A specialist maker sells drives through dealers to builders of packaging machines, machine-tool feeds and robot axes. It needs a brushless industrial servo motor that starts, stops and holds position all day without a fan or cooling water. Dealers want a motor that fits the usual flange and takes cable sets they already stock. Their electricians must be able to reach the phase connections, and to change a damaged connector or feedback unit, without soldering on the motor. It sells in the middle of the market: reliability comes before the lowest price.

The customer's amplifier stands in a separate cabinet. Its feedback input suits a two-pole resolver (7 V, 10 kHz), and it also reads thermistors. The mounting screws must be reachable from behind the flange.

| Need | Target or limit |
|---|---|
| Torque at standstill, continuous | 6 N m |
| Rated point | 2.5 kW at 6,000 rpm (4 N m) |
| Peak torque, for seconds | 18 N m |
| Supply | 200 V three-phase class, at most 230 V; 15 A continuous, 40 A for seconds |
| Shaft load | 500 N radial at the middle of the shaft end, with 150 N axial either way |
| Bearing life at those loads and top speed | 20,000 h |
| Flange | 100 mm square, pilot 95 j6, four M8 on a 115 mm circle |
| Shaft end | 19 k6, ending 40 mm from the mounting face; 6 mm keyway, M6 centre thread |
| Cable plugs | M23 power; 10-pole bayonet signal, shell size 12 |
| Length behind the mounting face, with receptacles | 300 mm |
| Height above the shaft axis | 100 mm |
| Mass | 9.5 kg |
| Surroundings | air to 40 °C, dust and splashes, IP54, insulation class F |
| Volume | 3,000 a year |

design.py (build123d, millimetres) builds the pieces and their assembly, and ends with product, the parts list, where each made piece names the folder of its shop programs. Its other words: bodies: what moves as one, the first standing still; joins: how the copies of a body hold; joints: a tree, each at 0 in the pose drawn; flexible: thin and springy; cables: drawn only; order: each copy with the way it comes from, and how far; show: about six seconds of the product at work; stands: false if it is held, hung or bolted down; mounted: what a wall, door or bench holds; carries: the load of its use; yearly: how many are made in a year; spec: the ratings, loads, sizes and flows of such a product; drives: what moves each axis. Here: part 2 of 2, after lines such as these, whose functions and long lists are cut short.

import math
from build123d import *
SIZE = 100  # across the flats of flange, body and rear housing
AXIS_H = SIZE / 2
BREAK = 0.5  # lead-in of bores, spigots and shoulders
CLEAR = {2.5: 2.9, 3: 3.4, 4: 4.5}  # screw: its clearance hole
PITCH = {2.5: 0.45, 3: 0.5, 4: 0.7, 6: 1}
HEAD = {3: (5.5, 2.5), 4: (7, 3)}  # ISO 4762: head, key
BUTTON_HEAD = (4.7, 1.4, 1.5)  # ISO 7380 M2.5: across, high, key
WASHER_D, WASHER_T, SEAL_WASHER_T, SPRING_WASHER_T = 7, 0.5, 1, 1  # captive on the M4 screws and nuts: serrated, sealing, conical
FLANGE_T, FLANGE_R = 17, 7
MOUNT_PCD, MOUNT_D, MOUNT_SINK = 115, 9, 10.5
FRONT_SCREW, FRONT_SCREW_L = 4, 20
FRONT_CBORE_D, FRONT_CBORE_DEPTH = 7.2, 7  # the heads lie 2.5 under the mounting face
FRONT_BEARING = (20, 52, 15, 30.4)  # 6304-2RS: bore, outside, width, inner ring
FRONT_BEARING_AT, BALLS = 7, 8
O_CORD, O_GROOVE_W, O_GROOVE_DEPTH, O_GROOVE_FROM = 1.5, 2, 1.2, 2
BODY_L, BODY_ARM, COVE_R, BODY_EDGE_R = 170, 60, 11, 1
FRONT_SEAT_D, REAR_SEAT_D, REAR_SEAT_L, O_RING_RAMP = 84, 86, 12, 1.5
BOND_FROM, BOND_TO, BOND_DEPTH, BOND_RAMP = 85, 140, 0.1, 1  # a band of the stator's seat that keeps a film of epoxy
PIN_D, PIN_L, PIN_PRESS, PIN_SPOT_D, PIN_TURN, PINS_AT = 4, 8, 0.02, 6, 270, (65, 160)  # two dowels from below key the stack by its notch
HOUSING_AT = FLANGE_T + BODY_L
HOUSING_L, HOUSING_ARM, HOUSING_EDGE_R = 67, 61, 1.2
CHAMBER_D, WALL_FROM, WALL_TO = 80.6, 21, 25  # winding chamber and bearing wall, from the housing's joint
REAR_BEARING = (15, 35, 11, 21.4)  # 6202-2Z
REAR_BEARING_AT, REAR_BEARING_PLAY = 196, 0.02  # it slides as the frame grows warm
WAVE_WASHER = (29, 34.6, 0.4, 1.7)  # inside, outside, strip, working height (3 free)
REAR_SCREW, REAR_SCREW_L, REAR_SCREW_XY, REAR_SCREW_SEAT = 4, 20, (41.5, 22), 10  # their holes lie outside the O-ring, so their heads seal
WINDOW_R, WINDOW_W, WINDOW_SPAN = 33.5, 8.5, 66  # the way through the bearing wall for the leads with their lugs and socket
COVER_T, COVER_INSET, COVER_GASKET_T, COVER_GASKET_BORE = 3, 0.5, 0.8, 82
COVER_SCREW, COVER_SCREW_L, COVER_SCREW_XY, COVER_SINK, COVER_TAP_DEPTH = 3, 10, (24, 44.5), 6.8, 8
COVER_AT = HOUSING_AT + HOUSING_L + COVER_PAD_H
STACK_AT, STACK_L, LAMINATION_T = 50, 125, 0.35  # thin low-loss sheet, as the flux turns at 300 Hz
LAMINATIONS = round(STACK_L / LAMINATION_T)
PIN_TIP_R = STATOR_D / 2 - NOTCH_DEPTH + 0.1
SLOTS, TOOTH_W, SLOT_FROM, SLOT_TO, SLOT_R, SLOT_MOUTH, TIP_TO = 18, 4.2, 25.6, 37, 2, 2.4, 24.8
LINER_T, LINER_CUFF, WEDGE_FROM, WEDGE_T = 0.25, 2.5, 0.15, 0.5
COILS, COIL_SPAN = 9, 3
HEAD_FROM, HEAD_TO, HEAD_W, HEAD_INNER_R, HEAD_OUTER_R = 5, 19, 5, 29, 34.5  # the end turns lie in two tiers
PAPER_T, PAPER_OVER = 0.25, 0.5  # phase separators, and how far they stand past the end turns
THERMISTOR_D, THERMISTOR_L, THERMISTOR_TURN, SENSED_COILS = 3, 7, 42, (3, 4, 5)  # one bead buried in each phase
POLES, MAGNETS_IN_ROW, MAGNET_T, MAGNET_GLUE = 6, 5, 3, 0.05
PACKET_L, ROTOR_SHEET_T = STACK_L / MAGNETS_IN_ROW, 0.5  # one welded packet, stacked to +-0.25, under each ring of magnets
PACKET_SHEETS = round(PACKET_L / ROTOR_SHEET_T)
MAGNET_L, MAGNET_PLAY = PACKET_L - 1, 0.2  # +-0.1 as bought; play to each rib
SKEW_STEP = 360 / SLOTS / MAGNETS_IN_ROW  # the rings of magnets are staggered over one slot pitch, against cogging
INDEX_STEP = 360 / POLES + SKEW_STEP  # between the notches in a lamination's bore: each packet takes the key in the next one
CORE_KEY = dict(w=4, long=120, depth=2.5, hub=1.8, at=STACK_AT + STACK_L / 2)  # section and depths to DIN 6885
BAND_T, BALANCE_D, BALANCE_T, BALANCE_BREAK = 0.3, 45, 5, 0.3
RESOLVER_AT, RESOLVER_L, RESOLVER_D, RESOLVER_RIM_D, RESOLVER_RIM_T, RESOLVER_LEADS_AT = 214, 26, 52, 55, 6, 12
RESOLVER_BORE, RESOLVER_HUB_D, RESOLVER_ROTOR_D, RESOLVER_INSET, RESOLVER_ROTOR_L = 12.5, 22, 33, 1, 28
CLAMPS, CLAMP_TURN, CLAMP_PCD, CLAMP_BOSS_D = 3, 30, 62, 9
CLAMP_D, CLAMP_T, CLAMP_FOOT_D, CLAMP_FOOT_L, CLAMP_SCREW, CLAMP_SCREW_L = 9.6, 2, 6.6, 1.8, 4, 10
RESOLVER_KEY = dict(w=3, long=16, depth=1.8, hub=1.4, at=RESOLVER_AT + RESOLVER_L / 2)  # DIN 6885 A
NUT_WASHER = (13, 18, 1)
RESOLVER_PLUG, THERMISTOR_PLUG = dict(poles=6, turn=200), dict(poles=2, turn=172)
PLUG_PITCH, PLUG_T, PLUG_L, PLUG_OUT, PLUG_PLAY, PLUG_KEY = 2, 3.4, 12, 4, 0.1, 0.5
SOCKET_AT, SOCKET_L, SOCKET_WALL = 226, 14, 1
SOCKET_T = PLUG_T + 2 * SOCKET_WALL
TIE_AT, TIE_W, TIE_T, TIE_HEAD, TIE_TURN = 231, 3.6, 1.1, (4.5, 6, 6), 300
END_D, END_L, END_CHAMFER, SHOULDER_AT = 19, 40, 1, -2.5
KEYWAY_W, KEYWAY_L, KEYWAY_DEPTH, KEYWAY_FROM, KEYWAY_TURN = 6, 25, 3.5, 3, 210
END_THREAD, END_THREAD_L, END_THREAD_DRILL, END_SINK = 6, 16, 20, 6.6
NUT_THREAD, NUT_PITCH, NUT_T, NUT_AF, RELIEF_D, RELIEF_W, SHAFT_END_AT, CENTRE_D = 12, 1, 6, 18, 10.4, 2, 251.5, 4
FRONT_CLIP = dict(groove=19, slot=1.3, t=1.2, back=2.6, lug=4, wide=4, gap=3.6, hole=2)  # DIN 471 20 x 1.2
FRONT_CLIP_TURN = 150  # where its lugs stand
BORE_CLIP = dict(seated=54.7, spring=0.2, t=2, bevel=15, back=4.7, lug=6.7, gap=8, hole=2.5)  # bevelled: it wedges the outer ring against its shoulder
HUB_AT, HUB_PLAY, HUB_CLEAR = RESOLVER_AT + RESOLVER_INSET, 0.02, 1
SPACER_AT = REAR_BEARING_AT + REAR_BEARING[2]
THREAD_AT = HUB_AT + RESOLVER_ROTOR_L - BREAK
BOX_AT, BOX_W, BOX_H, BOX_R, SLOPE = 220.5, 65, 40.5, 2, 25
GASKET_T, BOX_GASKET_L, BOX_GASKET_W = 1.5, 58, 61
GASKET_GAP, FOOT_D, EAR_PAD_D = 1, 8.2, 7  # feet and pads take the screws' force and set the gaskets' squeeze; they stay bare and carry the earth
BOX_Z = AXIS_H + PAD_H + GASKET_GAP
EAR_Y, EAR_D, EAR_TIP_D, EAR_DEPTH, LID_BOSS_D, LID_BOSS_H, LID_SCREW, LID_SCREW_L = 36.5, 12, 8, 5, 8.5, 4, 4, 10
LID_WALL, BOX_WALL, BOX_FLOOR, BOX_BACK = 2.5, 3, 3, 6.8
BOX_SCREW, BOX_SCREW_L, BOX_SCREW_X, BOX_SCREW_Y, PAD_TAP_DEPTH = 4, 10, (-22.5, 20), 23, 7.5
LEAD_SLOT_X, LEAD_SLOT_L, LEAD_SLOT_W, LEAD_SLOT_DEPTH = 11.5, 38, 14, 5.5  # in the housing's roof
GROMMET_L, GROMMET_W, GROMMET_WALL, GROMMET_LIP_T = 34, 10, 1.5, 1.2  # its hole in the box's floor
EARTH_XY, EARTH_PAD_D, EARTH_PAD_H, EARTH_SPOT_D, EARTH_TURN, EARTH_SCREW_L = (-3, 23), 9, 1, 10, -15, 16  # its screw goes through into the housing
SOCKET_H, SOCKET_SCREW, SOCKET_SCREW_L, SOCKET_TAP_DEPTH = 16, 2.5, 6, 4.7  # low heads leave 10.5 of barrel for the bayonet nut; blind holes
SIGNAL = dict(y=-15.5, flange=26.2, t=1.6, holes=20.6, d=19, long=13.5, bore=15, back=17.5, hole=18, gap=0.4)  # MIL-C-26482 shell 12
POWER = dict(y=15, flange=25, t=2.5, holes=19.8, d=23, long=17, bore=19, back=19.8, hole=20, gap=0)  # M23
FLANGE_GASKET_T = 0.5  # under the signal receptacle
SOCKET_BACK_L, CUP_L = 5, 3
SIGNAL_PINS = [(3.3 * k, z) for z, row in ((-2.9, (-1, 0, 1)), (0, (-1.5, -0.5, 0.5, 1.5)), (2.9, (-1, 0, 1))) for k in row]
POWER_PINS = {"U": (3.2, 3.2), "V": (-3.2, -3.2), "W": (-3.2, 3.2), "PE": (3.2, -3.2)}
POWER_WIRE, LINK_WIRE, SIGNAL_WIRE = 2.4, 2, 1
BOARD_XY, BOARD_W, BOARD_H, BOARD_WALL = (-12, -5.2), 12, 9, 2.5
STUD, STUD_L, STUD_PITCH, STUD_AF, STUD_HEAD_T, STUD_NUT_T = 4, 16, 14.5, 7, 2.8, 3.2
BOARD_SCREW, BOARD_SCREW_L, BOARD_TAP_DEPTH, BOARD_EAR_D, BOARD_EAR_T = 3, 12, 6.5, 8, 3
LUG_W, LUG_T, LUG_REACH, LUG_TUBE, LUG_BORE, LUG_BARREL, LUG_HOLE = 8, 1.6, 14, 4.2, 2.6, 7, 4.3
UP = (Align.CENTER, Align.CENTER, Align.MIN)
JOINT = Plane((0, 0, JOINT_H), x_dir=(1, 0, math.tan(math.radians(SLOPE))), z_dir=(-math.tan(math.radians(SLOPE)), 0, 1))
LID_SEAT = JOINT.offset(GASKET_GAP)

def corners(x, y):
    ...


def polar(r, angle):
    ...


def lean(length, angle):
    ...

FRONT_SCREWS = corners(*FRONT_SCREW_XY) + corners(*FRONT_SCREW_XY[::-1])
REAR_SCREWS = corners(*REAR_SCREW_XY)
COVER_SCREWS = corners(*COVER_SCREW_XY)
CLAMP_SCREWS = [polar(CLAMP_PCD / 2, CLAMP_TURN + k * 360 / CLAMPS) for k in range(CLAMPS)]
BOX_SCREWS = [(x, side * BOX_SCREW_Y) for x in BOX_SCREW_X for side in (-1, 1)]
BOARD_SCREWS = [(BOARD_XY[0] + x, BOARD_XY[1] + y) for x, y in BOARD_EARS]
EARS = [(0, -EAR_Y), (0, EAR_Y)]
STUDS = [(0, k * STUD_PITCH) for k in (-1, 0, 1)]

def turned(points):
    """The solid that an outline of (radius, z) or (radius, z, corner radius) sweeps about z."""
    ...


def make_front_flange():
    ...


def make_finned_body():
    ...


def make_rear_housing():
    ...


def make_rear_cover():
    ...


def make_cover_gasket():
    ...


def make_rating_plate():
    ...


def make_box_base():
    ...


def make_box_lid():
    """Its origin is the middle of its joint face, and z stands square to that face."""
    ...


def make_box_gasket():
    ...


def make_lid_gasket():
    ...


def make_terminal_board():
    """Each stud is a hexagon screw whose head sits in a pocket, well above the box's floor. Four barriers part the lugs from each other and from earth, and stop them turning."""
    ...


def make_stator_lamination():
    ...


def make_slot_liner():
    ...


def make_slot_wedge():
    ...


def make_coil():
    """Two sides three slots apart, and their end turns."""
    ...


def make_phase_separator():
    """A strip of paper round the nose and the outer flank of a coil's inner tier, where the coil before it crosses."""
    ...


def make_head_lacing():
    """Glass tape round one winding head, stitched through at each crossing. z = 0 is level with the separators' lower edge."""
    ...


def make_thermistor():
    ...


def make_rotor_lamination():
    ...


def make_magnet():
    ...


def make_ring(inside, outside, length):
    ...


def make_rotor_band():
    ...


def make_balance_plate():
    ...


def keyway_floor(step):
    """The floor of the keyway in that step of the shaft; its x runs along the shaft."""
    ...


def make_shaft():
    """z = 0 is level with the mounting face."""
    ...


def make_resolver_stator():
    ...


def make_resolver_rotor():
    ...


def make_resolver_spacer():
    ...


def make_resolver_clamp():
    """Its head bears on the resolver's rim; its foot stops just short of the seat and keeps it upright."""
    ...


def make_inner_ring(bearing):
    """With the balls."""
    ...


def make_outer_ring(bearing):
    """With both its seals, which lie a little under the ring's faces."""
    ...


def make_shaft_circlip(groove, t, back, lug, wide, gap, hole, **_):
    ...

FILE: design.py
def make_bore_circlip(seated, spring, t, bevel, back, lug, gap, hole):
    """Sprung a little further out than the groove's flank lets it."""
    outer, bore = seated / 2 + spring, FRONT_BEARING[1] / 2 + spring
    reach, across = outer - lug + hole, gap / 2 + hole
    turn = math.asin(across / reach)
    with BuildPart() as ring:
        with BuildSketch() as flat:
            Circle(outer + back)
            with Locations((0, -0.2 * back)):
                Circle(outer - 0.8 * back, mode=Mode.SUBTRACT)
            with Locations(Rot(0, 0, math.degrees(turn))), Locations((-gap / 4, -outer)):
                Rectangle(2 * hole + gap / 2, 2 * lug)
            mirror(about=Plane.YZ)
            Circle(outer, mode=Mode.INTERSECT)
            Rectangle(gap, 2 * outer, align=(Align.CENTER, Align.MAX), mode=Mode.SUBTRACT)
            fillet(flat.vertices(), 0.2 * back)
            with Locations((0, -reach * math.cos(turn))), GridLocations(2 * across, 0, 2, 1):
                Circle(hole / 2, mode=Mode.SUBTRACT)
        extrude(amount=t)
        add(turned([(bore, t), (outer + 1, t - lean(outer + 1 - bore, bevel)), (outer + 1, t)]), mode=Mode.SUBTRACT)
    return ring.part


def make_wave_washer():
    inside, outside, strip, high = WAVE_WASHER
    wave = (high - strip) / 2
    rims = [Edge.make_spline([(*polar(d / 2, a), wave + wave * math.cos(math.radians(3 * a))) for a in range(0, 360, 10)], periodic=True) for d in (inside, outside)]
    with BuildPart() as washer:
        extrude(Face.make_surface_from_curves(*rims), amount=strip, dir=(0, 0, 1))
    return washer.part


def make_o_ring(seat_d):
    with BuildPart() as ring:
        Torus((seat_d - O_CORD) / 2, O_CORD / 2)
    return ring.part


def shank(size, length):
    return [(0, -length), (0.38 * size, -length), (size / 2, 0.12 * size - length)]


def make_socket_screw(size, length, washer=0):
    """With the thickness of a captive washer, if it has one. z = 0 bears on the work; the length counts from under the head."""
    head, key = HEAD[size]
    under = [(WASHER_D / 2, 0), (WASHER_D / 2, 0.8 * washer), (head / 2 - 0.2 * washer, washer)] if washer else []
    with BuildPart() as screw:
        add(turned([*shank(size, length - washer), (size / 2, 0), *under, (head / 2, 1.2 * washer), (head / 2, washer + 0.9 * size), (head / 2 - 0.1 * size, washer + size), (0, washer + size)]))
        with BuildSketch(Plane.XY.offset(washer + size)):
            RegularPolygon(key / 2, 6, major_radius=False)
        extrude(amount=-0.55 * size, mode=Mode.SUBTRACT)
    return screw.part


def make_button_screw():
    head, high, key = BUTTON_HEAD
    with BuildPart() as screw:
        with BuildSketch(Plane.XZ):
            with BuildLine():
                Polyline((0.2 * head, high), (0, high), *shank(SOCKET_SCREW, SOCKET_SCREW_L), (SOCKET_SCREW / 2, 0), (head / 2, 0), (head / 2, 0.15 * high))
                RadiusArc((0.2 * head, high), (head / 2, 0.15 * high), 0.6 * head)
            make_face()
        revolve(axis=Axis.Z)
        with BuildSketch(Plane.XY.offset(high)):
            RegularPolygon(key / 2, 6, major_radius=False)
        extrude(amount=-0.65 * high, mode=Mode.SUBTRACT)
    return screw.part


def make_cover_screw():
    head = 2.24 * COVER_SCREW
    with BuildPart() as screw:
        add(turned([*shank(COVER_SCREW, COVER_SCREW_L), (COVER_SCREW / 2, (COVER_SCREW - head) / 2), (head / 2, 0), (0, 0)]))
        with BuildSketch():
            RegularPolygon(1, 6, major_radius=False)
        extrude(amount=-1.3, mode=Mode.SUBTRACT)
    return screw.part


def make_stator_pin():
    with BuildPart() as pin:
        Cylinder(PIN_D / 2, PIN_L, align=UP)
        chamfer(pin.edges().filter_by(GeomType.CIRCLE), 0.1 * PIN_D)
    return pin.part


def make_key(w, long, **_):
    with BuildPart() as key:
        with BuildSketch():
            SlotOverall(long, w)
        extrude(amount=w)
        chamfer(key.edges().filter_by_position(Axis.Z, w, w), 0.2)
    return key.part


def hexagon(across_flats, height):
    edge = 0.06 * across_flats
    with BuildPart() as solid:
        add(turned([(0, 0), (across_flats / 2, 0), (0.6 * across_flats, edge), (0.6 * across_flats, height - edge), (across_flats / 2, height), (0, height)]))
        with BuildSketch():
            RegularPolygon(across_flats / 2, 6, major_radius=False, rotation=30)
        extrude(amount=height, mode=Mode.INTERSECT)
    return solid.part


def make_nut(size, across_flats, height):
    with BuildPart() as nut:
        add(hexagon(across_flats, height))
        Hole(size / 2)
    return nut.part


def make_stud():
    with BuildPart() as stud:
        add(hexagon(STUD_AF, STUD_HEAD_T))
        add(turned([*shank(STUD, STUD_L), (STUD / 2, 0), (0, 0)]))
    return stud.part


def make_terminal_nut():
    """With its captive spring washer, which lies on z = 0."""
    with BuildPart() as nut:
        Cylinder(LUG_W / 2, SPRING_WASHER_T, align=UP)
        with Locations((0, 0, SPRING_WASHER_T)):
            add(hexagon(STUD_AF, STUD_NUT_T))
        Hole(STUD / 2)
    return nut.part


def make_grommet():
    """z = 0 is the underside of the floor that it sits in."""
    with BuildPart() as grommet:
        with BuildSketch(Plane.XY.offset(-GROMMET_LIP_T), Plane.XY.offset(BOX_FLOOR)):
            SlotOverall(GROMMET_L + 2 * GROMMET_WALL, GROMMET_W + 2 * GROMMET_WALL, rotation=90)
        extrude(amount=GROMMET_LIP_T)
        with BuildSketch():
            SlotOverall(GROMMET_L, GROMMET_W, rotation=90)
        extrude(amount=BOX_FLOOR)
        with BuildSketch(Plane.XY.offset(-GROMMET_LIP_T)):
            SlotOverall(GROMMET_L - 2 * GROMMET_WALL, GROMMET_W - 2 * GROMMET_WALL, rotation=90)
        extrude(amount=BOX_FLOOR + 2 * GROMMET_LIP_T, mode=Mode.SUBTRACT)
    return grommet.part


def make_ring_terminal():
    barrel = Plane.YZ.offset(LUG_REACH - LUG_BARREL)
    with BuildPart() as lug:
        with BuildSketch():
            Circle(LUG_W / 2)
            Rectangle(LUG_W / 2 + 0.1, LUG_W, align=(Align.MIN, Align.CENTER))
            Circle(LUG_HOLE / 2, mode=Mode.SUBTRACT)
        extrude(amount=LUG_T)
        with BuildSketch(Plane.YZ.offset(LUG_W / 2)), Locations((0, LUG_T / 2)):  # the flat palm opens into the barrel
            RectangleRounded(LUG_W, LUG_T, 0.2 * LUG_T)
        with BuildSketch(barrel), Locations((0, LUG_TUBE / 2)):
            RectangleRounded(LUG_TUBE, LUG_TUBE, LUG_TUBE / 2 - 0.02)
        loft()
        with BuildSketch(barrel), Locations((0, LUG_TUBE / 2)):
            Circle(LUG_TUBE / 2)
            Circle(LUG_BORE / 2, mode=Mode.SUBTRACT)
        extrude(amount=LUG_BARREL)
    return lug.part


def square_flange(flange, holes):
    with BuildSketch() as outline:
        RectangleRounded(flange, flange, (flange - holes) / 2)
        with GridLocations(holes, holes, 2, 2):
            Circle(CLEAR[SOCKET_SCREW] / 2, mode=Mode.SUBTRACT)
    return outline.sketch


def make_flange_gasket():
    with BuildPart() as gasket:
        extrude(square_flange(SIGNAL["flange"], SIGNAL["holes"]), amount=FLANGE_GASKET_T)
        Hole(SIGNAL["hole"] / 2)
    return gasket.part


def receptacle(pins, pin_d, cup_d, flange, t, holes, d, long, bore, back, **_):
    """A panel receptacle on a square flange, which lies on z = 0: barrel with its key, pins, and wire cups behind."""
    with BuildPart() as shell:
        extrude(square_flange(flange, holes), amount=t)
        add(turned([(0, -SOCKET_BACK_L), (back / 2, -SOCKET_BACK_L), (back / 2, 0), (d / 2, 0), (d / 2, long - BREAK), (d / 2 - BREAK, long), (bore / 2, long), (bore / 2, t + 2), (0, t + 2)]))
        with Locations((0, bore / 2, t)):
            Box(2, 2, long - t - 1, align=UP)
        with BuildSketch(Plane.XY.offset(t)), Locations(*pins):
            Circle(pin_d / 2)
        extrude(amount=long - t - 4)
        with BuildSketch(Plane.XY.offset(-SOCKET_BACK_L)), Locations(*pins):
            Circle(cup_d / 2)
        extrude(amount=-CUP_L)
    return shell.part


def make_signal_receptacle():
    with BuildPart() as shell:
        add(receptacle(SIGNAL_PINS, 1, 1.8, **SIGNAL))
        with Locations((0, 0, SIGNAL["long"] - 3)), PolarLocations(SIGNAL["d"] / 2, 3, 30):  # bayonet pins
            Cylinder(1, 2.4, rotation=(0, 90, 0))
    return shell.part


def make_power_receptacle():
    return receptacle(POWER_PINS.values(), 2, 3.4, **POWER)


def plug_width(poles):
    return poles * PLUG_PITCH + 1


def plug_section(poles, play=0):
    """With its key, off the middle. x = 0 is the socket's underside."""
    with BuildSketch() as section:
        with Locations((SOCKET_T / 2, 0)):
            Rectangle(PLUG_T + 2 * play, plug_width(poles) + 2 * play)
        with Locations((SOCKET_WALL, plug_width(poles) / 4)):
            Rectangle(2 * (PLUG_KEY + play), 2 * (PLUG_KEY + play))
    return section.sketch


def make_socket(poles, **_):
    with BuildPart() as socket:
        Box(SOCKET_T, plug_width(poles) + 2 * SOCKET_WALL, SOCKET_L, align=(Align.MIN, Align.CENTER, Align.MIN))
        extrude(plug_section(poles, PLUG_PLAY).moved(Pos(0, 0, SOCKET_L)), amount=PLUG_OUT - PLUG_L, mode=Mode.SUBTRACT)
    return socket.part


def make_plug(poles, **_):
    """z = 0 is its nose."""
    with BuildPart() as plug:
        extrude(plug_section(poles), amount=PLUG_L)
        with Locations((SOCKET_T - SOCKET_WALL, 0, PLUG_L)):
            Box(1.5 * SOCKET_WALL, 1.5 * PLUG_PITCH, PLUG_OUT - BREAK, align=(Align.MIN, Align.CENTER, Align.MAX))
    return plug.part


def tie_loop(out):
    """Round the resolver's shell and both sockets, this far outside them."""
    r, tops = RESOLVER_D / 2 + out, []
    for plug in (THERMISTOR_PLUG, RESOLVER_PLUG):
        half = plug_width(plug["poles"]) / 2 + SOCKET_WALL + out / 2
        tops += [Vector(r + SOCKET_T, side * half).rotate(Axis.Z, plug["turn"]) for side in (-1, 1)]
    first, last = (polar(r, math.degrees(math.atan2(top.Y, top.X) + way * math.acos(r / top.length))) for top, way in ((tops[0], -1), (tops[-1], 1)))
    with BuildSketch() as loop:
        with BuildLine():
            Polyline(first, *tops, last)
            ThreePointArc(last, (r, 0), first)
        make_face()
    return loop.sketch


def make_cable_tie():
    with BuildPart() as tie:
        extrude(tie_loop(TIE_T) - tie_loop(0), amount=TIE_W, dir=(0, 0, 1))
        with Locations((0, 0, TIE_W / 2)), PolarLocations(RESOLVER_D / 2, 1, TIE_TURN):
            Box(*TIE_HEAD, align=(Align.MIN, Align.CENTER, Align.CENTER))
    return tie.part


# ---------------------------------------------------------------- Places

MOTOR = Plane((0, 0, AXIS_H), x_dir=(0, 1, 0), z_dir=(1, 0, 0)).location
ROTOR = MOTOR * Rot(0, 0, KEYWAY_TURN)
BOX = Pos(BOX_AT, 0, BOX_Z)
LID = BOX * LID_SEAT.location
BOARD = BOX * Pos(*BOARD_XY, BOX_FLOOR)
EARTH = BOX * Pos(*EARTH_XY, BOX_FLOOR + EARTH_PAD_H) * Rot(0, 0, EARTH_TURN)
SIGNAL_SEAT, POWER_SEAT = (BOX * Plane.YZ.offset(BOX_W / 2).location * Pos(socket["y"], SOCKET_H, socket["gap"]) for socket in (SIGNAL, POWER))
PLATE = Pos(HOUSING_AT + HOUSING_L / 2, SIZE / 2, AXIS_H) * Rot(-90, 0, 0)
FLIP = Rot(180, 0, 0)
LUGS_MEET = BOARD_H + STUD_NUT_T + LUG_T  # the two ring terminals of a stud lie back to back
MOTOR_LUGS = [BOARD * Pos(x, y, LUGS_MEET) * FLIP for x, y in STUDS]
SUPPLY_LUGS = [BOARD * Pos(x, y, LUGS_MEET) for x, y in STUDS]
NORTH_PLACES, SOUTH_PLACES = (  # the poles alternate round each ring
    [(STACK_AT + (k + 0.5) * PACKET_L - MAGNET_L / 2, k * SKEW_STEP + pole * 360 / POLES) for k in range(MAGNETS_IN_ROW) for pole in range(first, POLES, 2)] for first in (0, 1))
CLAMP_AT, HUB_END = RESOLVER_AT + RESOLVER_RIM_T, HUB_AT + RESOLVER_ROTOR_L
FRONT_SEATS = [MOTOR * Pos(x, y, FRONT_CBORE_DEPTH) * FLIP for x, y in FRONT_SCREWS]
CLAMP_SEATS = [MOTOR * Pos(x, y, CLAMP_AT + CLAMP_T) for x, y in CLAMP_SCREWS]
BOX_SEATS = [BOX * Pos(x, y, BOX_FLOOR) for x, y in BOX_SCREWS]
COIL_STEP, HEAD_END = 360 / COILS, STACK_AT + STACK_L + HEAD_TO
HEADS_AT = (STACK_AT - HEAD_TO - PAPER_OVER, STACK_AT + STACK_L + HEAD_FROM - PAPER_OVER)
BEAD_TURNS = [k * COIL_STEP + THERMISTOR_TURN for k in SENSED_COILS]
PLUG_END = SOCKET_AT + SOCKET_L + PLUG_OUT
O_RING_MIDDLE = O_GROOVE_FROM + O_GROOVE_W / 2


def on_axis(at, x=0, y=0, turn=0, frame=MOTOR):
    return frame * Rot(0, 0, turn) * Pos(x, y, at)


if __name__ == "__main__":
    stator_lamination, rotor_lamination, magnet, balance_plate = make_stator_lamination(), make_rotor_lamination(), make_magnet(), make_balance_plate()
    slot_liner, slot_wedge, coil, resolver_clamp = make_slot_liner(), make_slot_wedge(), make_coil(), make_resolver_clamp()
    separator, lacing, thermistor, stator_pin = make_phase_separator(), make_head_lacing(), make_thermistor(), make_stator_pin()
    stud, stud_nut, terminal_nut, ring_terminal = make_stud(), make_nut(STUD, STUD_AF, STUD_NUT_T), make_terminal_nut(), make_ring_terminal()
    front_screw, rear_screw = make_socket_screw(FRONT_SCREW, FRONT_SCREW_L, WASHER_T), make_socket_screw(REAR_SCREW, REAR_SCREW_L, SEAL_WASHER_T)
    box_screw, lid_screw = make_socket_screw(BOX_SCREW, BOX_SCREW_L, WASHER_T), make_socket_screw(LID_SCREW, LID_SCREW_L, WASHER_T)
    clamp_screw, board_screw = make_socket_screw(CLAMP_SCREW, CLAMP_SCREW_L, WASHER_T), make_socket_screw(BOARD_SCREW, BOARD_SCREW_L)
    button_screw, cover_screw = make_button_screw(), make_cover_screw()
    assembly = Compound(children=[
        on_axis(FLANGE_T) * make_finned_body(),  # Finned body-1
        on_axis(0) * make_front_flange(),  # Front flange-1
        on_axis(FLANGE_T + O_RING_MIDDLE) * make_o_ring(FRONT_SEAT_D),  # Front O-ring-1
        *[seat * front_screw for seat in FRONT_SEATS],  # Front screw
        *[on_axis(STACK_AT + k * LAMINATION_T) * stator_lamination for k in range(LAMINATIONS)],  # Stator lamination
        *[on_axis(at, PIN_TIP_R, turn=PIN_TURN) * Rot(0, 90, 0) * stator_pin for at in PINS_AT],  # Stator pin
        *[on_axis(STACK_AT - LINER_CUFF, turn=k * 360 / SLOTS) * slot_liner for k in range(SLOTS)],  # Slot liner
        *[on_axis(STACK_AT - LINER_CUFF, turn=k * 360 / SLOTS) * slot_wedge for k in range(SLOTS)],  # Slot wedge
        *[on_axis(STACK_AT, turn=k * COIL_STEP) * coil for k in range(COILS)],  # Stator coil
        *[on_axis(at, turn=k * COIL_STEP) * separator for at in HEADS_AT for k in range(COILS)],  # Phase separator
        *[on_axis(HEAD_END - THERMISTOR_L, HEAD_OUTER_R, turn=turn) * thermistor for turn in BEAD_TURNS],  # Thermistor
        *[on_axis(at) * lacing for at in HEADS_AT],  # Head lacing
        on_axis(0, frame=ROTOR) * make_shaft(),  # Shaft-1
        *[on_axis(at, frame=ROTOR) * balance_plate for at in (STACK_AT - BALANCE_T, STACK_AT + STACK_L)],  # Balance plate
        ROTOR * keyway_floor("core").location * make_key(**CORE_KEY),  # Core key-1
        *[on_axis(STACK_AT + k * ROTOR_SHEET_T, turn=k // PACKET_SHEETS * INDEX_STEP, frame=ROTOR) * rotor_lamination for k in range(MAGNETS_IN_ROW * PACKET_SHEETS)],  # Rotor lamination
        *[on_axis(at, turn=turn, frame=ROTOR) * magnet for at, turn in NORTH_PLACES],  # Rotor magnet north
        *[on_axis(at, turn=turn, frame=ROTOR) * magnet for at, turn in SOUTH_PLACES],  # Rotor magnet south
        on_axis(STACK_AT, frame=ROTOR) * make_rotor_band(),  # Rotor band-1
        on_axis(FRONT_BEARING_AT) * make_outer_ring(FRONT_BEARING),  # Front bearing outer ring-1
        on_axis(FRONT_BEARING_AT) * make_inner_ring(FRONT_BEARING),  # Front bearing inner ring-1
        on_axis(FRONT_BEARING_AT + FRONT_BEARING[2]) * make_bore_circlip(**BORE_CLIP),  # Bore circlip-1
        on_axis(FRONT_BEARING_AT - FRONT_CLIP["t"], turn=FRONT_CLIP_TURN) * make_shaft_circlip(**FRONT_CLIP),  # Front circlip-1
        on_axis(REAR_BEARING_AT) * make_outer_ring(REAR_BEARING),  # Rear bearing outer ring-1
        on_axis(REAR_BEARING_AT) * make_inner_ring(REAR_BEARING),  # Rear bearing inner ring-1
        on_axis(SPACER_AT) * make_resolver_spacer(),  # Resolver spacer-1
        ROTOR * keyway_floor("resolver").location * make_key(**RESOLVER_KEY),  # Resolver key-1
        on_axis(REAR_BEARING_AT + REAR_BEARING[2]) * make_wave_washer(),  # Wave washer-1
        on_axis(HOUSING_AT) * make_rear_housing(),  # Rear housing-1
        on_axis(HOUSING_AT - O_RING_MIDDLE) * make_o_ring(REAR_SEAT_D),  # Rear O-ring-1
        *[on_axis(HOUSING_AT + REAR_SCREW_SEAT, x, y) * rear_screw for x, y in REAR_SCREWS],  # Rear screw
        on_axis(RESOLVER_AT) * make_resolver_stator(),  # Resolver stator-1
        on_axis(HUB_AT, frame=ROTOR) * make_resolver_rotor(),  # Resolver rotor-1
        on_axis(HUB_END, frame=ROTOR) * make_ring(*NUT_WASHER),  # Nut washer-1
        on_axis(HUB_END + NUT_WASHER[2], frame=ROTOR) * make_nut(NUT_THREAD, NUT_AF, NUT_T),  # Resolver nut-1
        *[on_axis(CLAMP_AT, x, y) * resolver_clamp for x, y in CLAMP_SCREWS],  # Resolver clamp
        *[seat * clamp_screw for seat in CLAMP_SEATS],  # Clamp screw
        on_axis(SOCKET_AT, RESOLVER_D / 2, turn=RESOLVER_PLUG["turn"]) * make_socket(**RESOLVER_PLUG),  # Resolver socket-1
        on_axis(PLUG_END - PLUG_L, RESOLVER_D / 2, turn=RESOLVER_PLUG["turn"]) * make_plug(**RESOLVER_PLUG),  # Resolver plug-1
        on_axis(SOCKET_AT, RESOLVER_D / 2, turn=THERMISTOR_PLUG["turn"]) * make_socket(**THERMISTOR_PLUG),  # Thermistor socket-1
        on_axis(PLUG_END - PLUG_L, RESOLVER_D / 2, turn=THERMISTOR_PLUG["turn"]) * make_plug(**THERMISTOR_PLUG),  # Thermistor plug-1
        on_axis(TIE_AT) * make_cable_tie(),  # Cable tie-1
        on_axis((HOUSING_AT + HOUSING_L + COVER_AT - COVER_GASKET_T) / 2) * make_cover_gasket(),  # Cover gasket-1
        on_axis(COVER_AT) * make_rear_cover(),  # Rear cover-1
        *[on_axis(COVER_AT + COVER_T, x, y) * cover_screw for x, y in COVER_SCREWS],  # Cover screw
        BOX * Pos(0, 0, -(GASKET_T + GASKET_GAP) / 2) * make_box_gasket(),  # Box gasket-1
        BOX * make_box_base(),  # Box base-1
        BOX * Pos(LEAD_SLOT_X, 0, 0) * make_grommet(),  # Grommet-1
        *[seat * box_screw for seat in BOX_SEATS],  # Box screw
        SIGNAL_SEAT * Pos(0, 0, -(FLANGE_GASKET_T + SIGNAL["gap"]) / 2) * make_flange_gasket(),  # Flange gasket-1
        SIGNAL_SEAT * make_signal_receptacle(),  # Signal receptacle-1
        POWER_SEAT * make_power_receptacle(),  # Power receptacle-1

        *[SIGNAL_SEAT * Pos(x, y, SIGNAL["t"]) * button_screw for x, y in corners(SIGNAL["holes"] / 2, SIGNAL["holes"] / 2)],  # Signal screw
        *[POWER_SEAT * Pos(x, y, POWER["t"]) * button_screw for x, y in corners(POWER["holes"] / 2, POWER["holes"] / 2)],  # Power screw
        BOARD * make_terminal_board(),  # Terminal board-1
        *[BOX * Pos(x, y, BOX_FLOOR + BOARD_EAR_T) * board_screw for x, y in BOARD_SCREWS],  # Board screw
        *[BOARD * Pos(x, y, BOARD_H - BOARD_WALL) * FLIP * stud for x, y in STUDS],  # Stud
        *[BOARD * Pos(x, y, BOARD_H) * stud_nut for x, y in STUDS],  # Stud nut
        *[place * Pos(0, 0, LUG_T) * terminal_nut for place in SUPPLY_LUGS],  # Terminal nut
        *[place * ring_terminal for place in (*MOTOR_LUGS, *SUPPLY_LUGS, EARTH)],  # Ring terminal
        EARTH * Pos(0, 0, LUG_T) * make_socket_screw(STUD, EARTH_SCREW_L, SPRING_WASHER_T),  # Earth screw-1
        BOX * JOINT.offset((GASKET_GAP - GASKET_T) / 2).location * make_lid_gasket(),  # Lid gasket-1
        LID * make_box_lid(),  # Box lid-1
        *[LID * Pos(x, y, LID_BOSS_H) * lid_screw for x, y in EARS],  # Lid screw
        PLATE * make_rating_plate(),  # Rating plate-1
    ])


# ---------------------------------------------------------------- Wiring

REAR, FRONT, ABOVE = Vector(1, 0, 0), Vector(-1, 0, 0), Vector(0, 0, 1)
POWER_RISER_X, SIGNAL_RISER_X = BOX_AT + LEAD_SLOT_X - 1.5, BOX_AT + LEAD_SLOT_X + 2.5  # two rows in the grommet
LANE_PITCH, SIGNAL_BEND = 1.2 * SIGNAL_WIRE, 3.2 * SIGNAL_WIRE
SOCKET_LANES_AT, PLUG_LANES_AT = SOCKET_AT - 5, PLUG_END + 6  # the signal leads run round the resolver in these two planes
POLE_R = RESOLVER_D / 2 + SOCKET_T / 2


def spot(place, x=0, y=0, z=0):
    return (place * Pos(x, y, z)).position


def wire(d, colour, *way):
    return {"d": d, "finish": f"{colour} plastic", "through": [["frame", [round(v, 2) for v in at], [round(v, 3) for v in heading.normalized()]] for at, heading in way]}


def s_bend(start, end, heading):
    chord = (end - start).normalized()
    return [(start, heading), ((start + end) / 2, 2 * chord.dot(heading) * chord - heading), (end, heading)]


def laid(points, bend):
    """The way along these points, each corner rounded with this radius."""
    way = [(points[0], points[1] - points[0])]
    for before, corner, after in zip(points, points[1:], points[2:]):
        come, go = (corner - before).normalized(), (after - corner).normalized()
        half = math.radians(come.get_angle(go)) / 2
        middle = (corner + (go - come).normalized() * bend * (1 / math.cos(half) - 1), come + go)
        way += [(corner - come * bend * math.tan(half), come), middle, (corner + go * bend * math.tan(half), go)] if half > math.radians(15) else [middle]
    return [*way, (points[-1], points[-1] - points[-2])]


def about(at, r, turn):
    return spot(on_axis(at, r, turn=turn))


def lane(at, r, start, end):
    """Points on an arc round the axis."""
    count = math.ceil(abs(end - start) / 25)
    return [about(at, r, start + (end - start) * k / count) for k in range(count + 1)]


def pole(plug, k, at):
    """In line with pole k of a plug; the first is the uppermost."""
    return spot(on_axis(at, POLE_R, (k - (plug["poles"] - 1) / 2) * PLUG_PITCH, plug["turn"]))


def pole_turn(plug, k):
    return plug["turn"] + math.degrees((k - (plug["poles"] - 1) / 2) * PLUG_PITCH / POLE_R)


def phase_lead(colour, turn, lug):
    """From the rear winding head through the window in the bearing wall, then up through roof and grommet."""
    mouth, bend = spot(lug, LUG_REACH, 0, LUG_TUBE / 2), 3.2 * POWER_WIRE
    y = max(mouth.Y, GROMMET_WALL + 2 - GROMMET_L / 2)
    z = AXIS_H + math.sqrt(WINDOW_R**2 - y**2)
    window = Vector(HOUSING_AT + WALL_FROM, y, z)
    rise = laid([window, Vector(POWER_RISER_X, y, z), Vector(POWER_RISER_X, y, mouth.Z), mouth], bend)
    return wire(POWER_WIRE, colour, *s_bend(about(HEAD_END, HEAD_OUTER_R, turn), window, REAR)[:-1], *rise)


def supply_lead(colour, pin, lug):
    cup, mouth = spot(POWER_SEAT, *POWER_PINS[pin], -SOCKET_BACK_L - CUP_L), spot(lug, LUG_REACH, 0, LUG_TUBE / 2)
    if pin == "PE":
        return wire(POWER_WIRE, colour, (cup, FRONT), (mouth, spot(lug) - spot(lug, 1)))
    return wire(POWER_WIRE, colour, *s_bend(cup, mouth, FRONT))


def pigtail(colour, number, plug, k, pin):
    """From a cup of the signal receptacle down through the grommet, and in a service loop to pole k of its plug."""
    cup, y, r = spot(SIGNAL_SEAT, *SIGNAL_PINS[pin], -SOCKET_BACK_L - CUP_L), (number - 9) * LANE_PITCH, POLE_R + 1 + number * LANE_PITCH
    z, start = AXIS_H + math.sqrt(r**2 - y**2), math.degrees(math.acos(y / r))
    grommet = Vector(SIGNAL_RISER_X, y, BOX_Z + BOX_FLOOR + GROMMET_LIP_T)
    loop = [grommet, Vector(SIGNAL_RISER_X, y, z), *lane(PLUG_LANES_AT, r, start, pole_turn(plug, k) - 10), pole(plug, k, PLUG_LANES_AT), pole(plug, k, PLUG_END)]
    return wire(SIGNAL_WIRE, colour, (cup, FRONT), *laid(loop, SIGNAL_BEND))


def resolver_lead(colour, k):
    """From the resolver's shell to its socket; the last pole's lead lies innermost."""
    at, number = RESOLVER_AT + RESOLVER_LEADS_AT, RESOLVER_PLUG["poles"] - 1 - k
    r, turn = POLE_R + 1 + number * LANE_PITCH, 240 + 3.5 * number
    points = [about(at, RESOLVER_D / 2, turn), about(at, r, turn), *lane(SOCKET_LANES_AT, r, turn - 12, pole_turn(RESOLVER_PLUG, k) + 8)]
    return wire(SIGNAL_WIRE, colour, *laid([*points, pole(RESOLVER_PLUG, k, SOCKET_LANES_AT), pole(RESOLVER_PLUG, k, SOCKET_AT)], SIGNAL_BEND))


def bead_arc(turn, side, end, out=0):
    """From one side of a bead up over the lacing and along the winding head, this far outside the beads' circle."""
    start = turn + side * math.degrees(LANE_PITCH / 2 / HEAD_OUTER_R)
    return [about(HEAD_END, HEAD_OUTER_R, start), *lane(HEAD_END + 4 + out, HEAD_OUTER_R + out, start, end)]


def bead_link(turn, to):
    end = to - math.degrees(LANE_PITCH / 2 / HEAD_OUTER_R)
    return wire(SIGNAL_WIRE, "yellow", *laid([*bead_arc(turn, 1, end), about(HEAD_END, HEAD_OUTER_R, end)], SIGNAL_BEND))


def thermistor_lead(k, turn, side):
    """From an end of the chain of beads through the window, and round the resolver's clamp to pole k of its socket."""
    window, r = 90 + WINDOW_SPAN / 2 + 2.2 * (1 - k), WINDOW_R + 3.5 + k * LANE_PITCH
    points = [*bead_arc(turn, side, window, k * LANE_PITCH), about(RESOLVER_AT, HEAD_OUTER_R + k * LANE_PITCH, window), *lane(SOCKET_LANES_AT, r, window, pole_turn(THERMISTOR_PLUG, k) - 6)]
    return wire(SIGNAL_WIRE, "white", *laid([*points, pole(THERMISTOR_PLUG, k, SOCKET_LANES_AT), pole(THERMISTOR_PLUG, k, SOCKET_AT)], SIGNAL_BEND))


def coil_link(r, start, end, over=0):
    """A sleeved link from one end turn to another, round the rear winding head and this far over its neighbours."""
    points = [about(HEAD_END, r, start), *lane(HEAD_END + 3.5 * LINK_WIRE + over, r, start, end), about(HEAD_END, r, end)]
    return wire(LINK_WIRE, "#b5651d", *laid(points, 3.3 * LINK_WIRE))


# ---------------------------------------------------------------- Product


def copies(name, count, first=1):
    return [f"{name}-{k}" for k in range(first, first + count)]


def put(names, way, travel):
    return {"put": [names] if isinstance(names, str) else names, "from": list(way), "travel": travel}


def in_place(names, how):
    return [{"put": [name], "in_place": how} for name in names]


def thread(d, start, end, male=False, pitch=None):
    return {"male": male, "d": d, "pitch": pitch or PITCH[d], "from": list(start), "to": list(end)}


def combi_screws(size, length, washer="serrated washer", thickness=WASHER_T, finish="blackened steel"):
    return {"bought": f"socket screw M{size} x {length}, class 8.8, with captive {washer}", "material": "bolt steel 23MnB4", "finish": finish, "grams": round(1 + 0.08 * length, 1),
            "threads": [thread(size, (0, 0, 0), (0, 0, thickness - length), True)]}


def connector(plug):
    return f"wire-to-wire connector, {plug['poles']} poles, {PLUG_PITCH} mm pitch, keyed and latched, 50 V 2 A, 125 C"


def magnets(pole):
    return {"bought": f"samarium-cobalt arc magnet R23 x R20 x {MAGNET_L:g}, Sm2Co17, remanence 1.1 T, magnetised radially, {pole}", "material": "steel", "finish": "#55585c paint", "grams": 11.5}


PAINT = "#303236 paint"
STATOR_STACK = copies("Stator lamination", LAMINATIONS)
PACKETS = [copies("Rotor lamination", PACKET_SHEETS, k * PACKET_SHEETS + 1) for k in range(MAGNETS_IN_ROW)]
ROTOR_STACK = [name for packet in PACKETS for name in packet]
MAGNETS = dict(zip([*copies("Rotor magnet north", len(NORTH_PLACES)), *copies("Rotor magnet south", len(SOUTH_PLACES))], NORTH_PLACES + SOUTH_PLACES))
PHASES = (("grey", "W"), ("brown", "V"), ("black", "U"))  # from the near stud; U, V, W turn the shaft clockwise, seen from its end (IEC 60034-8)
RESOLVER_CORES = (("#e08080", 1), ("#f0e8a0", 4), ("red", 2), ("black", 7), ("yellow", 8), ("blue", 6))  # colour, pin of the signal receptacle
THERMISTOR_PINS = (0, 3)
SEALED_BEARING = "sealed deep groove ball bearing 6304-2RS C3, 20 x 52 x 15, FKM seals, grease for 150 C"
SHIELDED_BEARING = "shielded deep groove ball bearing 6202-2Z C3, 15 x 35 x 11, grease for 150 C"
RESOLVER = "frameless resolver 55 x 29, bore 12.5 with keyway, two poles, 7 V 10 kHz 50 mA, ratio 0.5"
BUTTON_SCREWS = {"bought": f"ISO7380 M{SOCKET_SCREW}x{SOCKET_SCREW_L}", "finish": "blackened steel"}

product = {
    "name": "Brushless AC servo motor, 100 mm flange, 6 N m, 6000 rpm",
    "yearly": 3000,
    "pieces": {
        "Front flange": {"folder": "front_flange", "material": "aluminium A356", "finish": PAINT},
        "Finned body": {"folder": "finned_body", "material": "aluminium 6063-T6", "finish": PAINT},
        "Rear housing": {"folder": "rear_housing", "material": "aluminium A356", "finish": PAINT},
        "Rear cover": {"folder": "rear_cover", "material": "aluminium 5052-H32", "finish": PAINT},
        "Box base": {"folder": "box_base", "material": "aluminium A380", "finish": PAINT},
        "Box lid": {"folder": "box_lid", "material": "aluminium A380", "finish": PAINT},
        # The three gaskets are closed-cell silicone sponge, good for 200 C
        "Cover gasket": {"folder": "cover_gasket", "material": "foam", "finish": "black rubber"},
        "Box gasket": {"folder": "box_gasket", "material": "foam", "finish": "black rubber"},
        "Lid gasket": {"folder": "lid_gasket", "material": "foam", "finish": "black rubber"},
        "Rating plate": {"folder": "rating_plate", "material": "aluminium 5052-H32", "finish": "aluminium"},
        "Terminal board": {"folder": "terminal_board", "material": "bakelite", "finish": "#5a2d1a plastic"},
        "Stator lamination": {"folder": "stator_lamination", "material": "electrical steel M270-35A", "finish": "steel"},
        "Rotor lamination": {"folder": "rotor_lamination", "material": "electrical steel M400-50A", "finish": "steel"},
        "Shaft": {"folder": "shaft", "material": "alloy steel 42CrMo4", "finish": "steel",
                  "threads": [thread(NUT_THREAD, (0, 0, SHAFT_END_AT), (0, 0, THREAD_AT), True, NUT_PITCH)]},
        "Balance plate": {"folder": "balance_plate", "material": "brass C360", "finish": "brass"},
        "Resolver clamp": {"folder": "resolver_clamp", "material": "free-cutting steel 11SMnPb30", "finish": "zinc steel"},
        "Resolver spacer": {"folder": "resolver_spacer", "material": "free-cutting steel 11SMnPb30", "finish": "blackened steel"},
        # Only wire, paper, strip and tape are bought: the maker winds the coils, cuts liners, separators and wedges, laces the heads and winds the band.
        "Stator coil": {"bought": "enamelled copper winding wire 1.4 mm, class H, 17 turns, 200 V 12 A", "material": "copper", "finish": "copper", "grams": 98},
        "Slot liner": {"bought": "aramid paper 0.25 mm, class H", "material": "card", "finish": "#e8dfc0 plastic", "grams": 0.8},
        "Phase separator": {"bought": "aramid paper strip 0.25 x 15, class H", "material": "card", "finish": "#e8dfc0 plastic", "grams": 0.1},
        "Slot wedge": {"bought": "glass laminate strip 0.5 x 5, class H", "material": "FR4", "finish": "#9aa060 plastic", "grams": 0.6},
        "Head lacing": {"bought": "glass fibre lacing tape 0.3 mm, class H, in resin", "material": "FR4", "finish": "#c9b97a plastic", "grams": 2.5},
        "Thermistor": {"bought": "PTC thermistor 150 C, bead of a triple sensor to DIN 44082", "material": "ceramic", "finish": "blue plastic", "grams": 0.1},
        "Rotor magnet north": magnets("north pole outward, marked"),
        "Rotor magnet south": magnets("south pole outward"),
        "Rotor band": {"bought": "glass fibre banding tape 0.3 mm, in resin", "material": "FR4", "finish": "#c9b97a plastic", "grams": 10},
        "Front bearing outer ring": {"bought": SEALED_BEARING, "material": "bearing steel 100Cr6", "finish": "blackened steel", "grams": 85},
        "Front bearing inner ring": {"bought": SEALED_BEARING, "material": "bearing steel 100Cr6", "finish": "steel", "grams": 60},
        "Rear bearing outer ring": {"bought": SHIELDED_BEARING, "material": "bearing steel 100Cr6", "finish": "steel", "grams": 26},
        "Rear bearing inner ring": {"bought": SHIELDED_BEARING, "material": "bearing steel 100Cr6", "finish": "steel", "grams": 19},
        "Front circlip": {"bought": "shaft circlip DIN 471 20 x 1.2, groove 19 x 1.3", "material": "spring steel", "finish": "steel", "grams": 1.3, "flexible": True},
        "Bore circlip": {"bought": "bevelled bore circlip 52 x 2, 15 degrees, takes up end play", "material": "spring steel", "finish": "blackened spring steel", "grams": 8.2, "flexible": True},
        "Wave washer": {"bought": "wave spring washer for bearing 6202, 34.6 x 29 x 0.4, 60 N", "material": "spring steel", "finish": "bright steel", "grams": 0.9, "flexible": True},
        "Front O-ring": {"bought": f"ORING {FRONT_SEAT_D - 2 * O_CORD:g}x{O_CORD}", "material": "rubber FKM"},
        "Rear O-ring": {"bought": f"ORING {REAR_SEAT_D - 2 * O_CORD:g}x{O_CORD}", "material": "rubber FKM"},
        "Stator pin": {"bought": f"ISO2338 {PIN_D}x{PIN_L}"},
        "Core key": {"bought": "parallel key {w} x {w} x {long}, round ends, key steel DIN 6880".format(**CORE_KEY), "material": "steel C45", "finish": "bright steel", "grams": 15},
        "Resolver key": {"bought": "parallel key DIN6885 A {w} x {w} x {long}, steel C45".format(**RESOLVER_KEY), "material": "steel C45", "finish": "bright steel", "grams": 1.1},
        "Grommet": {"bought": f"oblong grommet for a slot of {GROMMET_L} x {GROMMET_W}, {BOX_FLOOR} mm panel", "material": "silicone", "finish": "black rubber", "grams": 1},
        "Flange gasket": {"bought": f"flange gasket for MIL-C-26482 shell 12, {FLANGE_GASKET_T} thick", "material": "silicone", "finish": "black rubber", "grams": 0.3},
        "Resolver stator": {"bought": RESOLVER, "material": "steel", "finish": "steel", "grams": 150},
        "Resolver rotor": {"bought": RESOLVER, "material": "steel", "finish": "steel", "grams": 80},
        "Resolver nut": {"bought": f"ISO4035 M{NUT_THREAD}x{NUT_PITCH}"},
        "Resolver socket": {"bought": connector(RESOLVER_PLUG), "material": "PBT-GF30 V0", "finish": "black plastic", "grams": 1.2},
        "Resolver plug": {"bought": connector(RESOLVER_PLUG), "material": "PBT-GF30 V0", "finish": "white plastic", "grams": 0.8},
        "Thermistor socket": {"bought": connector(THERMISTOR_PLUG), "material": "PBT-GF30 V0", "finish": "black plastic", "grams": 0.5},
        "Thermistor plug": {"bought": connector(THERMISTOR_PLUG), "material": "PBT-GF30 V0", "finish": "white plastic", "grams": 0.3},
        "Cable tie": {"bought": f"cable tie {TIE_W} x 300, heat-stabilised nylon 46, 180 N, 150 C", "material": "PA6", "finish": "black plastic", "grams": 1},  # PA46
        "Signal receptacle": {"bought": "bayonet connector MIL-C-26482 PT02E 12-10P, 600 V 7.5 A, IP65", "material": "aluminium", "finish": "#85765a paint", "grams": 14},
        "Power receptacle": {"bought": "M23 power connector, 3 poles and earth, with flange seal, 630 V 30 A, IP67", "material": "brass", "finish": "nickel-plated", "grams": 42},
        "Ring terminal": {"bought": "bare ring terminal 2.5 mm2, M4", "material": "copper, tinned", "finish": "tin", "grams": 1.2},
        "Stud": {"bought": f"ISO4017 M{STUD}x{STUD_L}", "material": "brass", "finish": "brass"},
        "Stud nut": {"bought": f"ISO4032 M{STUD}", "material": "brass", "finish": "brass"},
        "Terminal nut": {"bought": f"hexagon nut M{STUD} with captive conical spring washer", "material": "cold-heading steel C10C", "finish": "zinc steel", "grams": 1,
                         "threads": [thread(STUD, (0, 0, SPRING_WASHER_T), (0, 0, SPRING_WASHER_T + STUD_NUT_T))]},
        "Nut washer": {"bought": "serrated safety washer M12, 13 x 18 x 1", "material": "spring steel", "finish": "blackened spring steel", "grams": 0.9},
        # Screws without a washer come with a patch of thread locker
        "Earth screw": combi_screws(STUD, EARTH_SCREW_L, "conical spring washer", SPRING_WASHER_T, "zinc steel"),
        "Front screw": combi_screws(FRONT_SCREW, FRONT_SCREW_L),
        "Rear screw": combi_screws(REAR_SCREW, REAR_SCREW_L, "sealing washer, FKM lip", SEAL_WASHER_T),
        "Clamp screw": combi_screws(CLAMP_SCREW, CLAMP_SCREW_L, finish="black zinc steel"),
        "Box screw": combi_screws(BOX_SCREW, BOX_SCREW_L, finish="black zinc steel"),
        "Lid screw": combi_screws(LID_SCREW, LID_SCREW_L, finish="black zinc steel"),
        "Board screw": {"bought": f"ISO4762 M{BOARD_SCREW}x{BOARD_SCREW_L}", "finish": "blackened steel"},
        "Signal screw": BUTTON_SCREWS,
        "Power screw": BUTTON_SCREWS,
        "Cover screw": {"bought": f"ISO10642 M{COVER_SCREW}x{COVER_SCREW_L}", "finish": "blackened steel"},
    },
    "bodies": {
        "frame": ["Finned body-1"],
        "rotor": ["Shaft-1", *copies("Balance plate", 2), "Core key-1", *ROTOR_STACK, *MAGNETS, "Rotor band-1", "Front bearing inner ring-1", "Front circlip-1",
                  "Rear bearing inner ring-1", "Resolver spacer-1", "Resolver key-1", "Resolver rotor-1", "Nut washer-1", "Resolver nut-1"],
    },
    "joins": [
        *[[a, b, "weld"] for a, b in zip(STATOR_STACK, STATOR_STACK[1:])],  # three laser seams run the whole length of the stack's back
        *[[STATOR_STACK[round((at - STACK_AT) / LAMINATION_T)], "Finned body-1", how] for at, how in ((BOND_FROM - 10, "press"), (BOND_FROM + 10, "glue"), (BOND_TO - 10, "glue"), (BOND_TO + 10, "press"))],
        *[[name, "Finned body-1", "press"] for name in copies("Stator pin", len(PINS_AT))],
        *[[name, STATOR_STACK[0], "glue"] for name in copies("Slot liner", SLOTS)],  # impregnating resin holds them to every lamination
        *[[wedge, liner, "glue"] for wedge, liner in zip(copies("Slot wedge", SLOTS), copies("Slot liner", SLOTS))],
        *[[f"Stator coil-{k + 1}", f"Slot liner-{(2 * k + side) % SLOTS + 1}", "glue"] for k in range(COILS) for side in (0, COIL_SPAN)],
        *[[name, f"Stator coil-{k % COILS + 1}", "glue"] for k, name in enumerate(copies("Phase separator", 2 * COILS))],
        *[[name, f"Stator coil-{k + 1}", "glue"] for k, name in zip(SENSED_COILS, copies("Thermistor", len(SENSED_COILS)))],
        *[[name, "Stator coil-1", "tie"] for name in copies("Head lacing", 2)],
        *[[a, b, "weld"] for packet in PACKETS for a, b in zip(packet, packet[1:])],  # stacked on a keyed mandrel, with a laser seam on every second rib
        *[[name, "Shaft-1", "press"] for name in (*ROTOR_STACK, *copies("Balance plate", 2), "Front bearing inner ring-1", "Rear bearing inner ring-1")],
        *[[name, ROTOR_STACK[round((at + MAGNET_L / 2 - STACK_AT) / ROTOR_SHEET_T)], "glue"] for name, (at, _) in MAGNETS.items()],  # each to the packet under it
        *[["Rotor band-1", name, "glue"] for name in MAGNETS],
        *[["Cable tie-1", name, "tie"] for name in ("Resolver stator-1", "Resolver socket-1", "Thermistor socket-1")],
        ["Bore circlip-1", "Front flange-1", "snap"],  # it springs outward along the bevel until the bearing is tight
        ["Rating plate-1", "Rear housing-1", "glue"],
    ],
    "joints": [{"name": "shaft", "type": "hinge", "on": "frame", "moves": "rotor", "at": [0, 0, AXIS_H], "axis": [1, 0, 0]}],
    # 51 turns a phase give 0.30 V s and 0.52 N m/A: 6 N m standing takes 11.5 A, 4 N m at 6000 rpm 8 A at 195 V, the peak of 18 N m 35 A.
    # It loses 140 W standing and about 170 W at the rated point (iron 85, copper 65, bearings 20): body about 100 C, winding 120 C, in air of 40 C.
    "drives": [{"joint": "shaft", "by": ["Stator coil-1", "Rotor magnet north-1"], "rated": 4, "peak": 18, "speed": 36000, "brake": False}],
    # Power: 3 x 200 V, 11.5 A (35 A for seconds, which the 30 A contacts bear) from the amplifier in its cabinet, whose 325 V link gives up to 230 V,
    #   and which also holds the fuses and the stop circuit:
    #   power receptacle U, V, W -> 1.5 mm2 -> three studs -> 1.5 mm2 -> three coils in series a phase -> star point.
    # Earth: power receptacle PE -> 1.5 mm2 -> lug on a bare spot face -> earth screw, which holds in the housing itself -> bare spigots -> body and flange.
    #   The base stands on bare, milled feet; the lid lies on bare pads, and the serrated washers of its plated screws bite into it.
    # Resolver: 7 V, 10 kHz, 50 mA from the amplifier's feedback input, by the signal receptacle and the six-pole plug: R1 and R2 in, S1-S3 and S2-S4 out.
    # Thermistors: three in series, 2.5 V, 1 mA from the amplifier's temperature input, by the signal receptacle and the two-pole plug.
    # Leads and sleeves are class H. The resolver's first two are red and yellow with a white stripe, earth is green and yellow
    "cables": [
        *[supply_lead(colour, pin, lug) for (colour, pin), lug in zip(PHASES, SUPPLY_LUGS)],
        supply_lead("#8db600", "PE", EARTH),
        *[phase_lead(colour, turn, lug) for (colour, _), turn, lug in zip(PHASES, (116, 98, 60), MOTOR_LUGS)],
        *[coil_link(HEAD_INNER_R + (k % 3 - 1) * (LINK_WIRE + 0.1), k * COIL_STEP + 18, (k + 3) * COIL_STEP + 4, LINK_WIRE * (k % 3 == 1)) for k in range(COILS - 3)],
        *[coil_link(HEAD_OUTER_R, k * COIL_STEP + 58, (k + 1) * COIL_STEP + 47) for k in (COILS - 3, COILS - 2)],  # star point
        *[bead_link(turn, to) for turn, to in zip(BEAD_TURNS, BEAD_TURNS[1:])],
        thermistor_lead(0, BEAD_TURNS[0], -1),
        thermistor_lead(1, BEAD_TURNS[-1], 1),
        *[resolver_lead(colour, k) for k, (colour, _) in enumerate(RESOLVER_CORES)],
        *[pigtail("white", k, THERMISTOR_PLUG, k, pin) for k, pin in enumerate(THERMISTOR_PINS)],
        *[pigtail(colour, len(THERMISTOR_PINS) + k, RESOLVER_PLUG, k, pin) for k, (colour, pin) in enumerate(RESOLVER_CORES)],
    ],
    "order": [
        {"group": "stator", "steps": [
            {"put": STATOR_STACK[:1]},
            *[put(name, REAR, 2) for name in STATOR_STACK[1:]],
            put(copies("Slot liner", SLOTS), REAR, STACK_L + 5),
            *in_place(copies("Stator coil", COILS), "wound"),
            put(copies("Slot wedge", SLOTS), REAR, STACK_L + HEAD_TO + 5),
            put(copies("Phase separator", COILS), FRONT, HEAD_TO),
            put(copies("Phase separator", COILS, COILS + 1), REAR, HEAD_TO),
            put(copies("Thermistor", len(SENSED_COILS)), REAR, 10),
            *in_place(copies("Head lacing", 2), "tied")]},
        *[{"group": f"packet {k + 1}", "steps": [{"put": packet[:1]}, *[put(name, REAR, 2) for name in packet[1:]]]} for k, packet in enumerate(PACKETS)],
        {"group": "rotor", "steps": [
            {"put": ["Shaft-1"]},
            put("Balance plate-1", REAR, SHAFT_END_AT - STACK_AT + 10),
            put("Core key-1", (0, *polar(1, KEYWAY_TURN)), 15),
            *[put(f"@packet {k + 1}", REAR, SHAFT_END_AT - STACK_AT - k * PACKET_L + 2) for k in range(MAGNETS_IN_ROW)],
            put("Balance plate-2", REAR, 80),
            *[put(name, (0, *polar(1, KEYWAY_TURN + turn)), 10) for name, (_, turn) in MAGNETS.items()],
            *in_place(["Rotor band-1"], "wound"),
            put(["Rear bearing inner ring-1", "Rear bearing outer ring-1"], REAR, 60),
            put("Resolver spacer-1", REAR, 50),
            put("Resolver key-1", (0, *polar(1, KEYWAY_TURN)), 20),
            {"group": "front shield", "steps": [
                {"put": ["Front flange-1"]},
                put(["Front bearing inner ring-1", "Front bearing outer ring-1"], REAR, 25),
                put("Bore circlip-1", REAR, 10),
                put("Front O-ring-1", REAR, 10)]},
            put("@front shield", FRONT, 70),
            put("Front circlip-1", FRONT, 50)]},
        {"group": "rear shield", "steps": [{"put": ["Rear housing-1"]}, put("Rear O-ring-1", FRONT, 10), put("Wave washer-1", FRONT, 35)]},
        {"group": "box", "steps": [{"put": ["Box base-1"]}, put("Grommet-1", -ABOVE, 10)]},
        {"group": "terminals", "steps": [{"put": ["Terminal board-1"]}, put(copies("Stud", 3), -ABOVE, 25), put(copies("Stud nut", 3), ABOVE, 16)]},
        {"put": ["Finned body-1"]},
        put(copies("Stator pin", len(PINS_AT)), -ABOVE, 15),
        put("@stator", REAR, BODY_L),
        put("@rotor", FRONT, SHAFT_END_AT),
        put(copies("Front screw", len(FRONT_SCREWS)), FRONT, 35),
        put("@rear shield", REAR, 80),  # lugs and thermistor socket go through its window while it still stands off
        put(copies("Rear screw", 4), REAR, 80),
        put(["Resolver stator-1", "Resolver rotor-1"], REAR, 45),
        put("Nut washer-1", REAR, 15),
        put("Resolver nut-1", REAR, 15),
        put(copies("Resolver clamp", CLAMPS), REAR, 40),
        put(copies("Clamp screw", CLAMPS), REAR, 45),  # tightened once the resolver's stator is turned to the winding's zero
        put("Box gasket-1", ABOVE, 10),
        put("@box", ABOVE, 20),
        put(copies("Box screw", 4), ABOVE, 45),
        put("Flange gasket-1", REAR, 5),
        put(["Signal receptacle-1", "Power receptacle-1"], REAR, 12),  # wired on the bench: their plugs and lugs go in first
        put([*copies("Signal screw", 4), *copies("Power screw", 4)], REAR, 20),
        put("@terminals", ABOVE, 40),
        put(copies("Board screw", 2), ABOVE, 40),
        put(copies("Ring terminal", 3), ABOVE, 25),
        put(copies("Ring terminal", 4, 4), ABOVE, 30),
        put([*copies("Terminal nut", 3), "Earth screw-1"], ABOVE, 35),
        put(["Resolver socket-1", "Resolver plug-1"], REAR, 35),  # each pair is plugged together on its service loop, then laid in
        put(["Thermistor socket-1", "Thermistor plug-1"], REAR, 35),
        *in_place(["Cable tie-1"], "tied"),
        put("Cover gasket-1", REAR, 10),
        put("Rear cover-1", REAR, 10),
        put(copies("Cover screw", 4), REAR, 15),
        put("Lid gasket-1", JOINT.z_dir, 25),
        put("Box lid-1", JOINT.z_dir, 30),
        put(copies("Lid screw", 2), JOINT.z_dir, 15),
        put("Rating plate-1", (0, 1, 0), 5),
    ],
    "show": [
        {"move": {"shaft": 90}, "seconds": 0.8},
        {"move": {"shaft": -90}, "seconds": 1},
        {"move": {"shaft": 1080}, "seconds": 2.5, "steady": True},
        {"move": {"shaft": 0}, "seconds": 1.7},
    ],
    "stands": False,
    "mounted": ["Front flange-1"],
    "carries": [{"on": ["Shaft-1"], "newtons": 500}],
    "spec": {
        "grams": 8400, "volts": 200, "watts": 2500, "ip": 54,
        "mates": [["Front flange-1", f"PCD {MOUNT_PCD}"], ["Shaft-1", f"M{END_THREAD}"]],
        "loads": [{"on": "Shaft-1", "newtons": 500, "way": [0, 0, -1], "at": [-END_L / 2, 0, AXIS_H]},
                  {"on": "Shaft-1", "newtons": 150, "way": [1, 0, 0], "at": [-END_L, 0, AXIS_H]},
                  {"joint": "shaft", "newton_metres": 18}],
    },
}
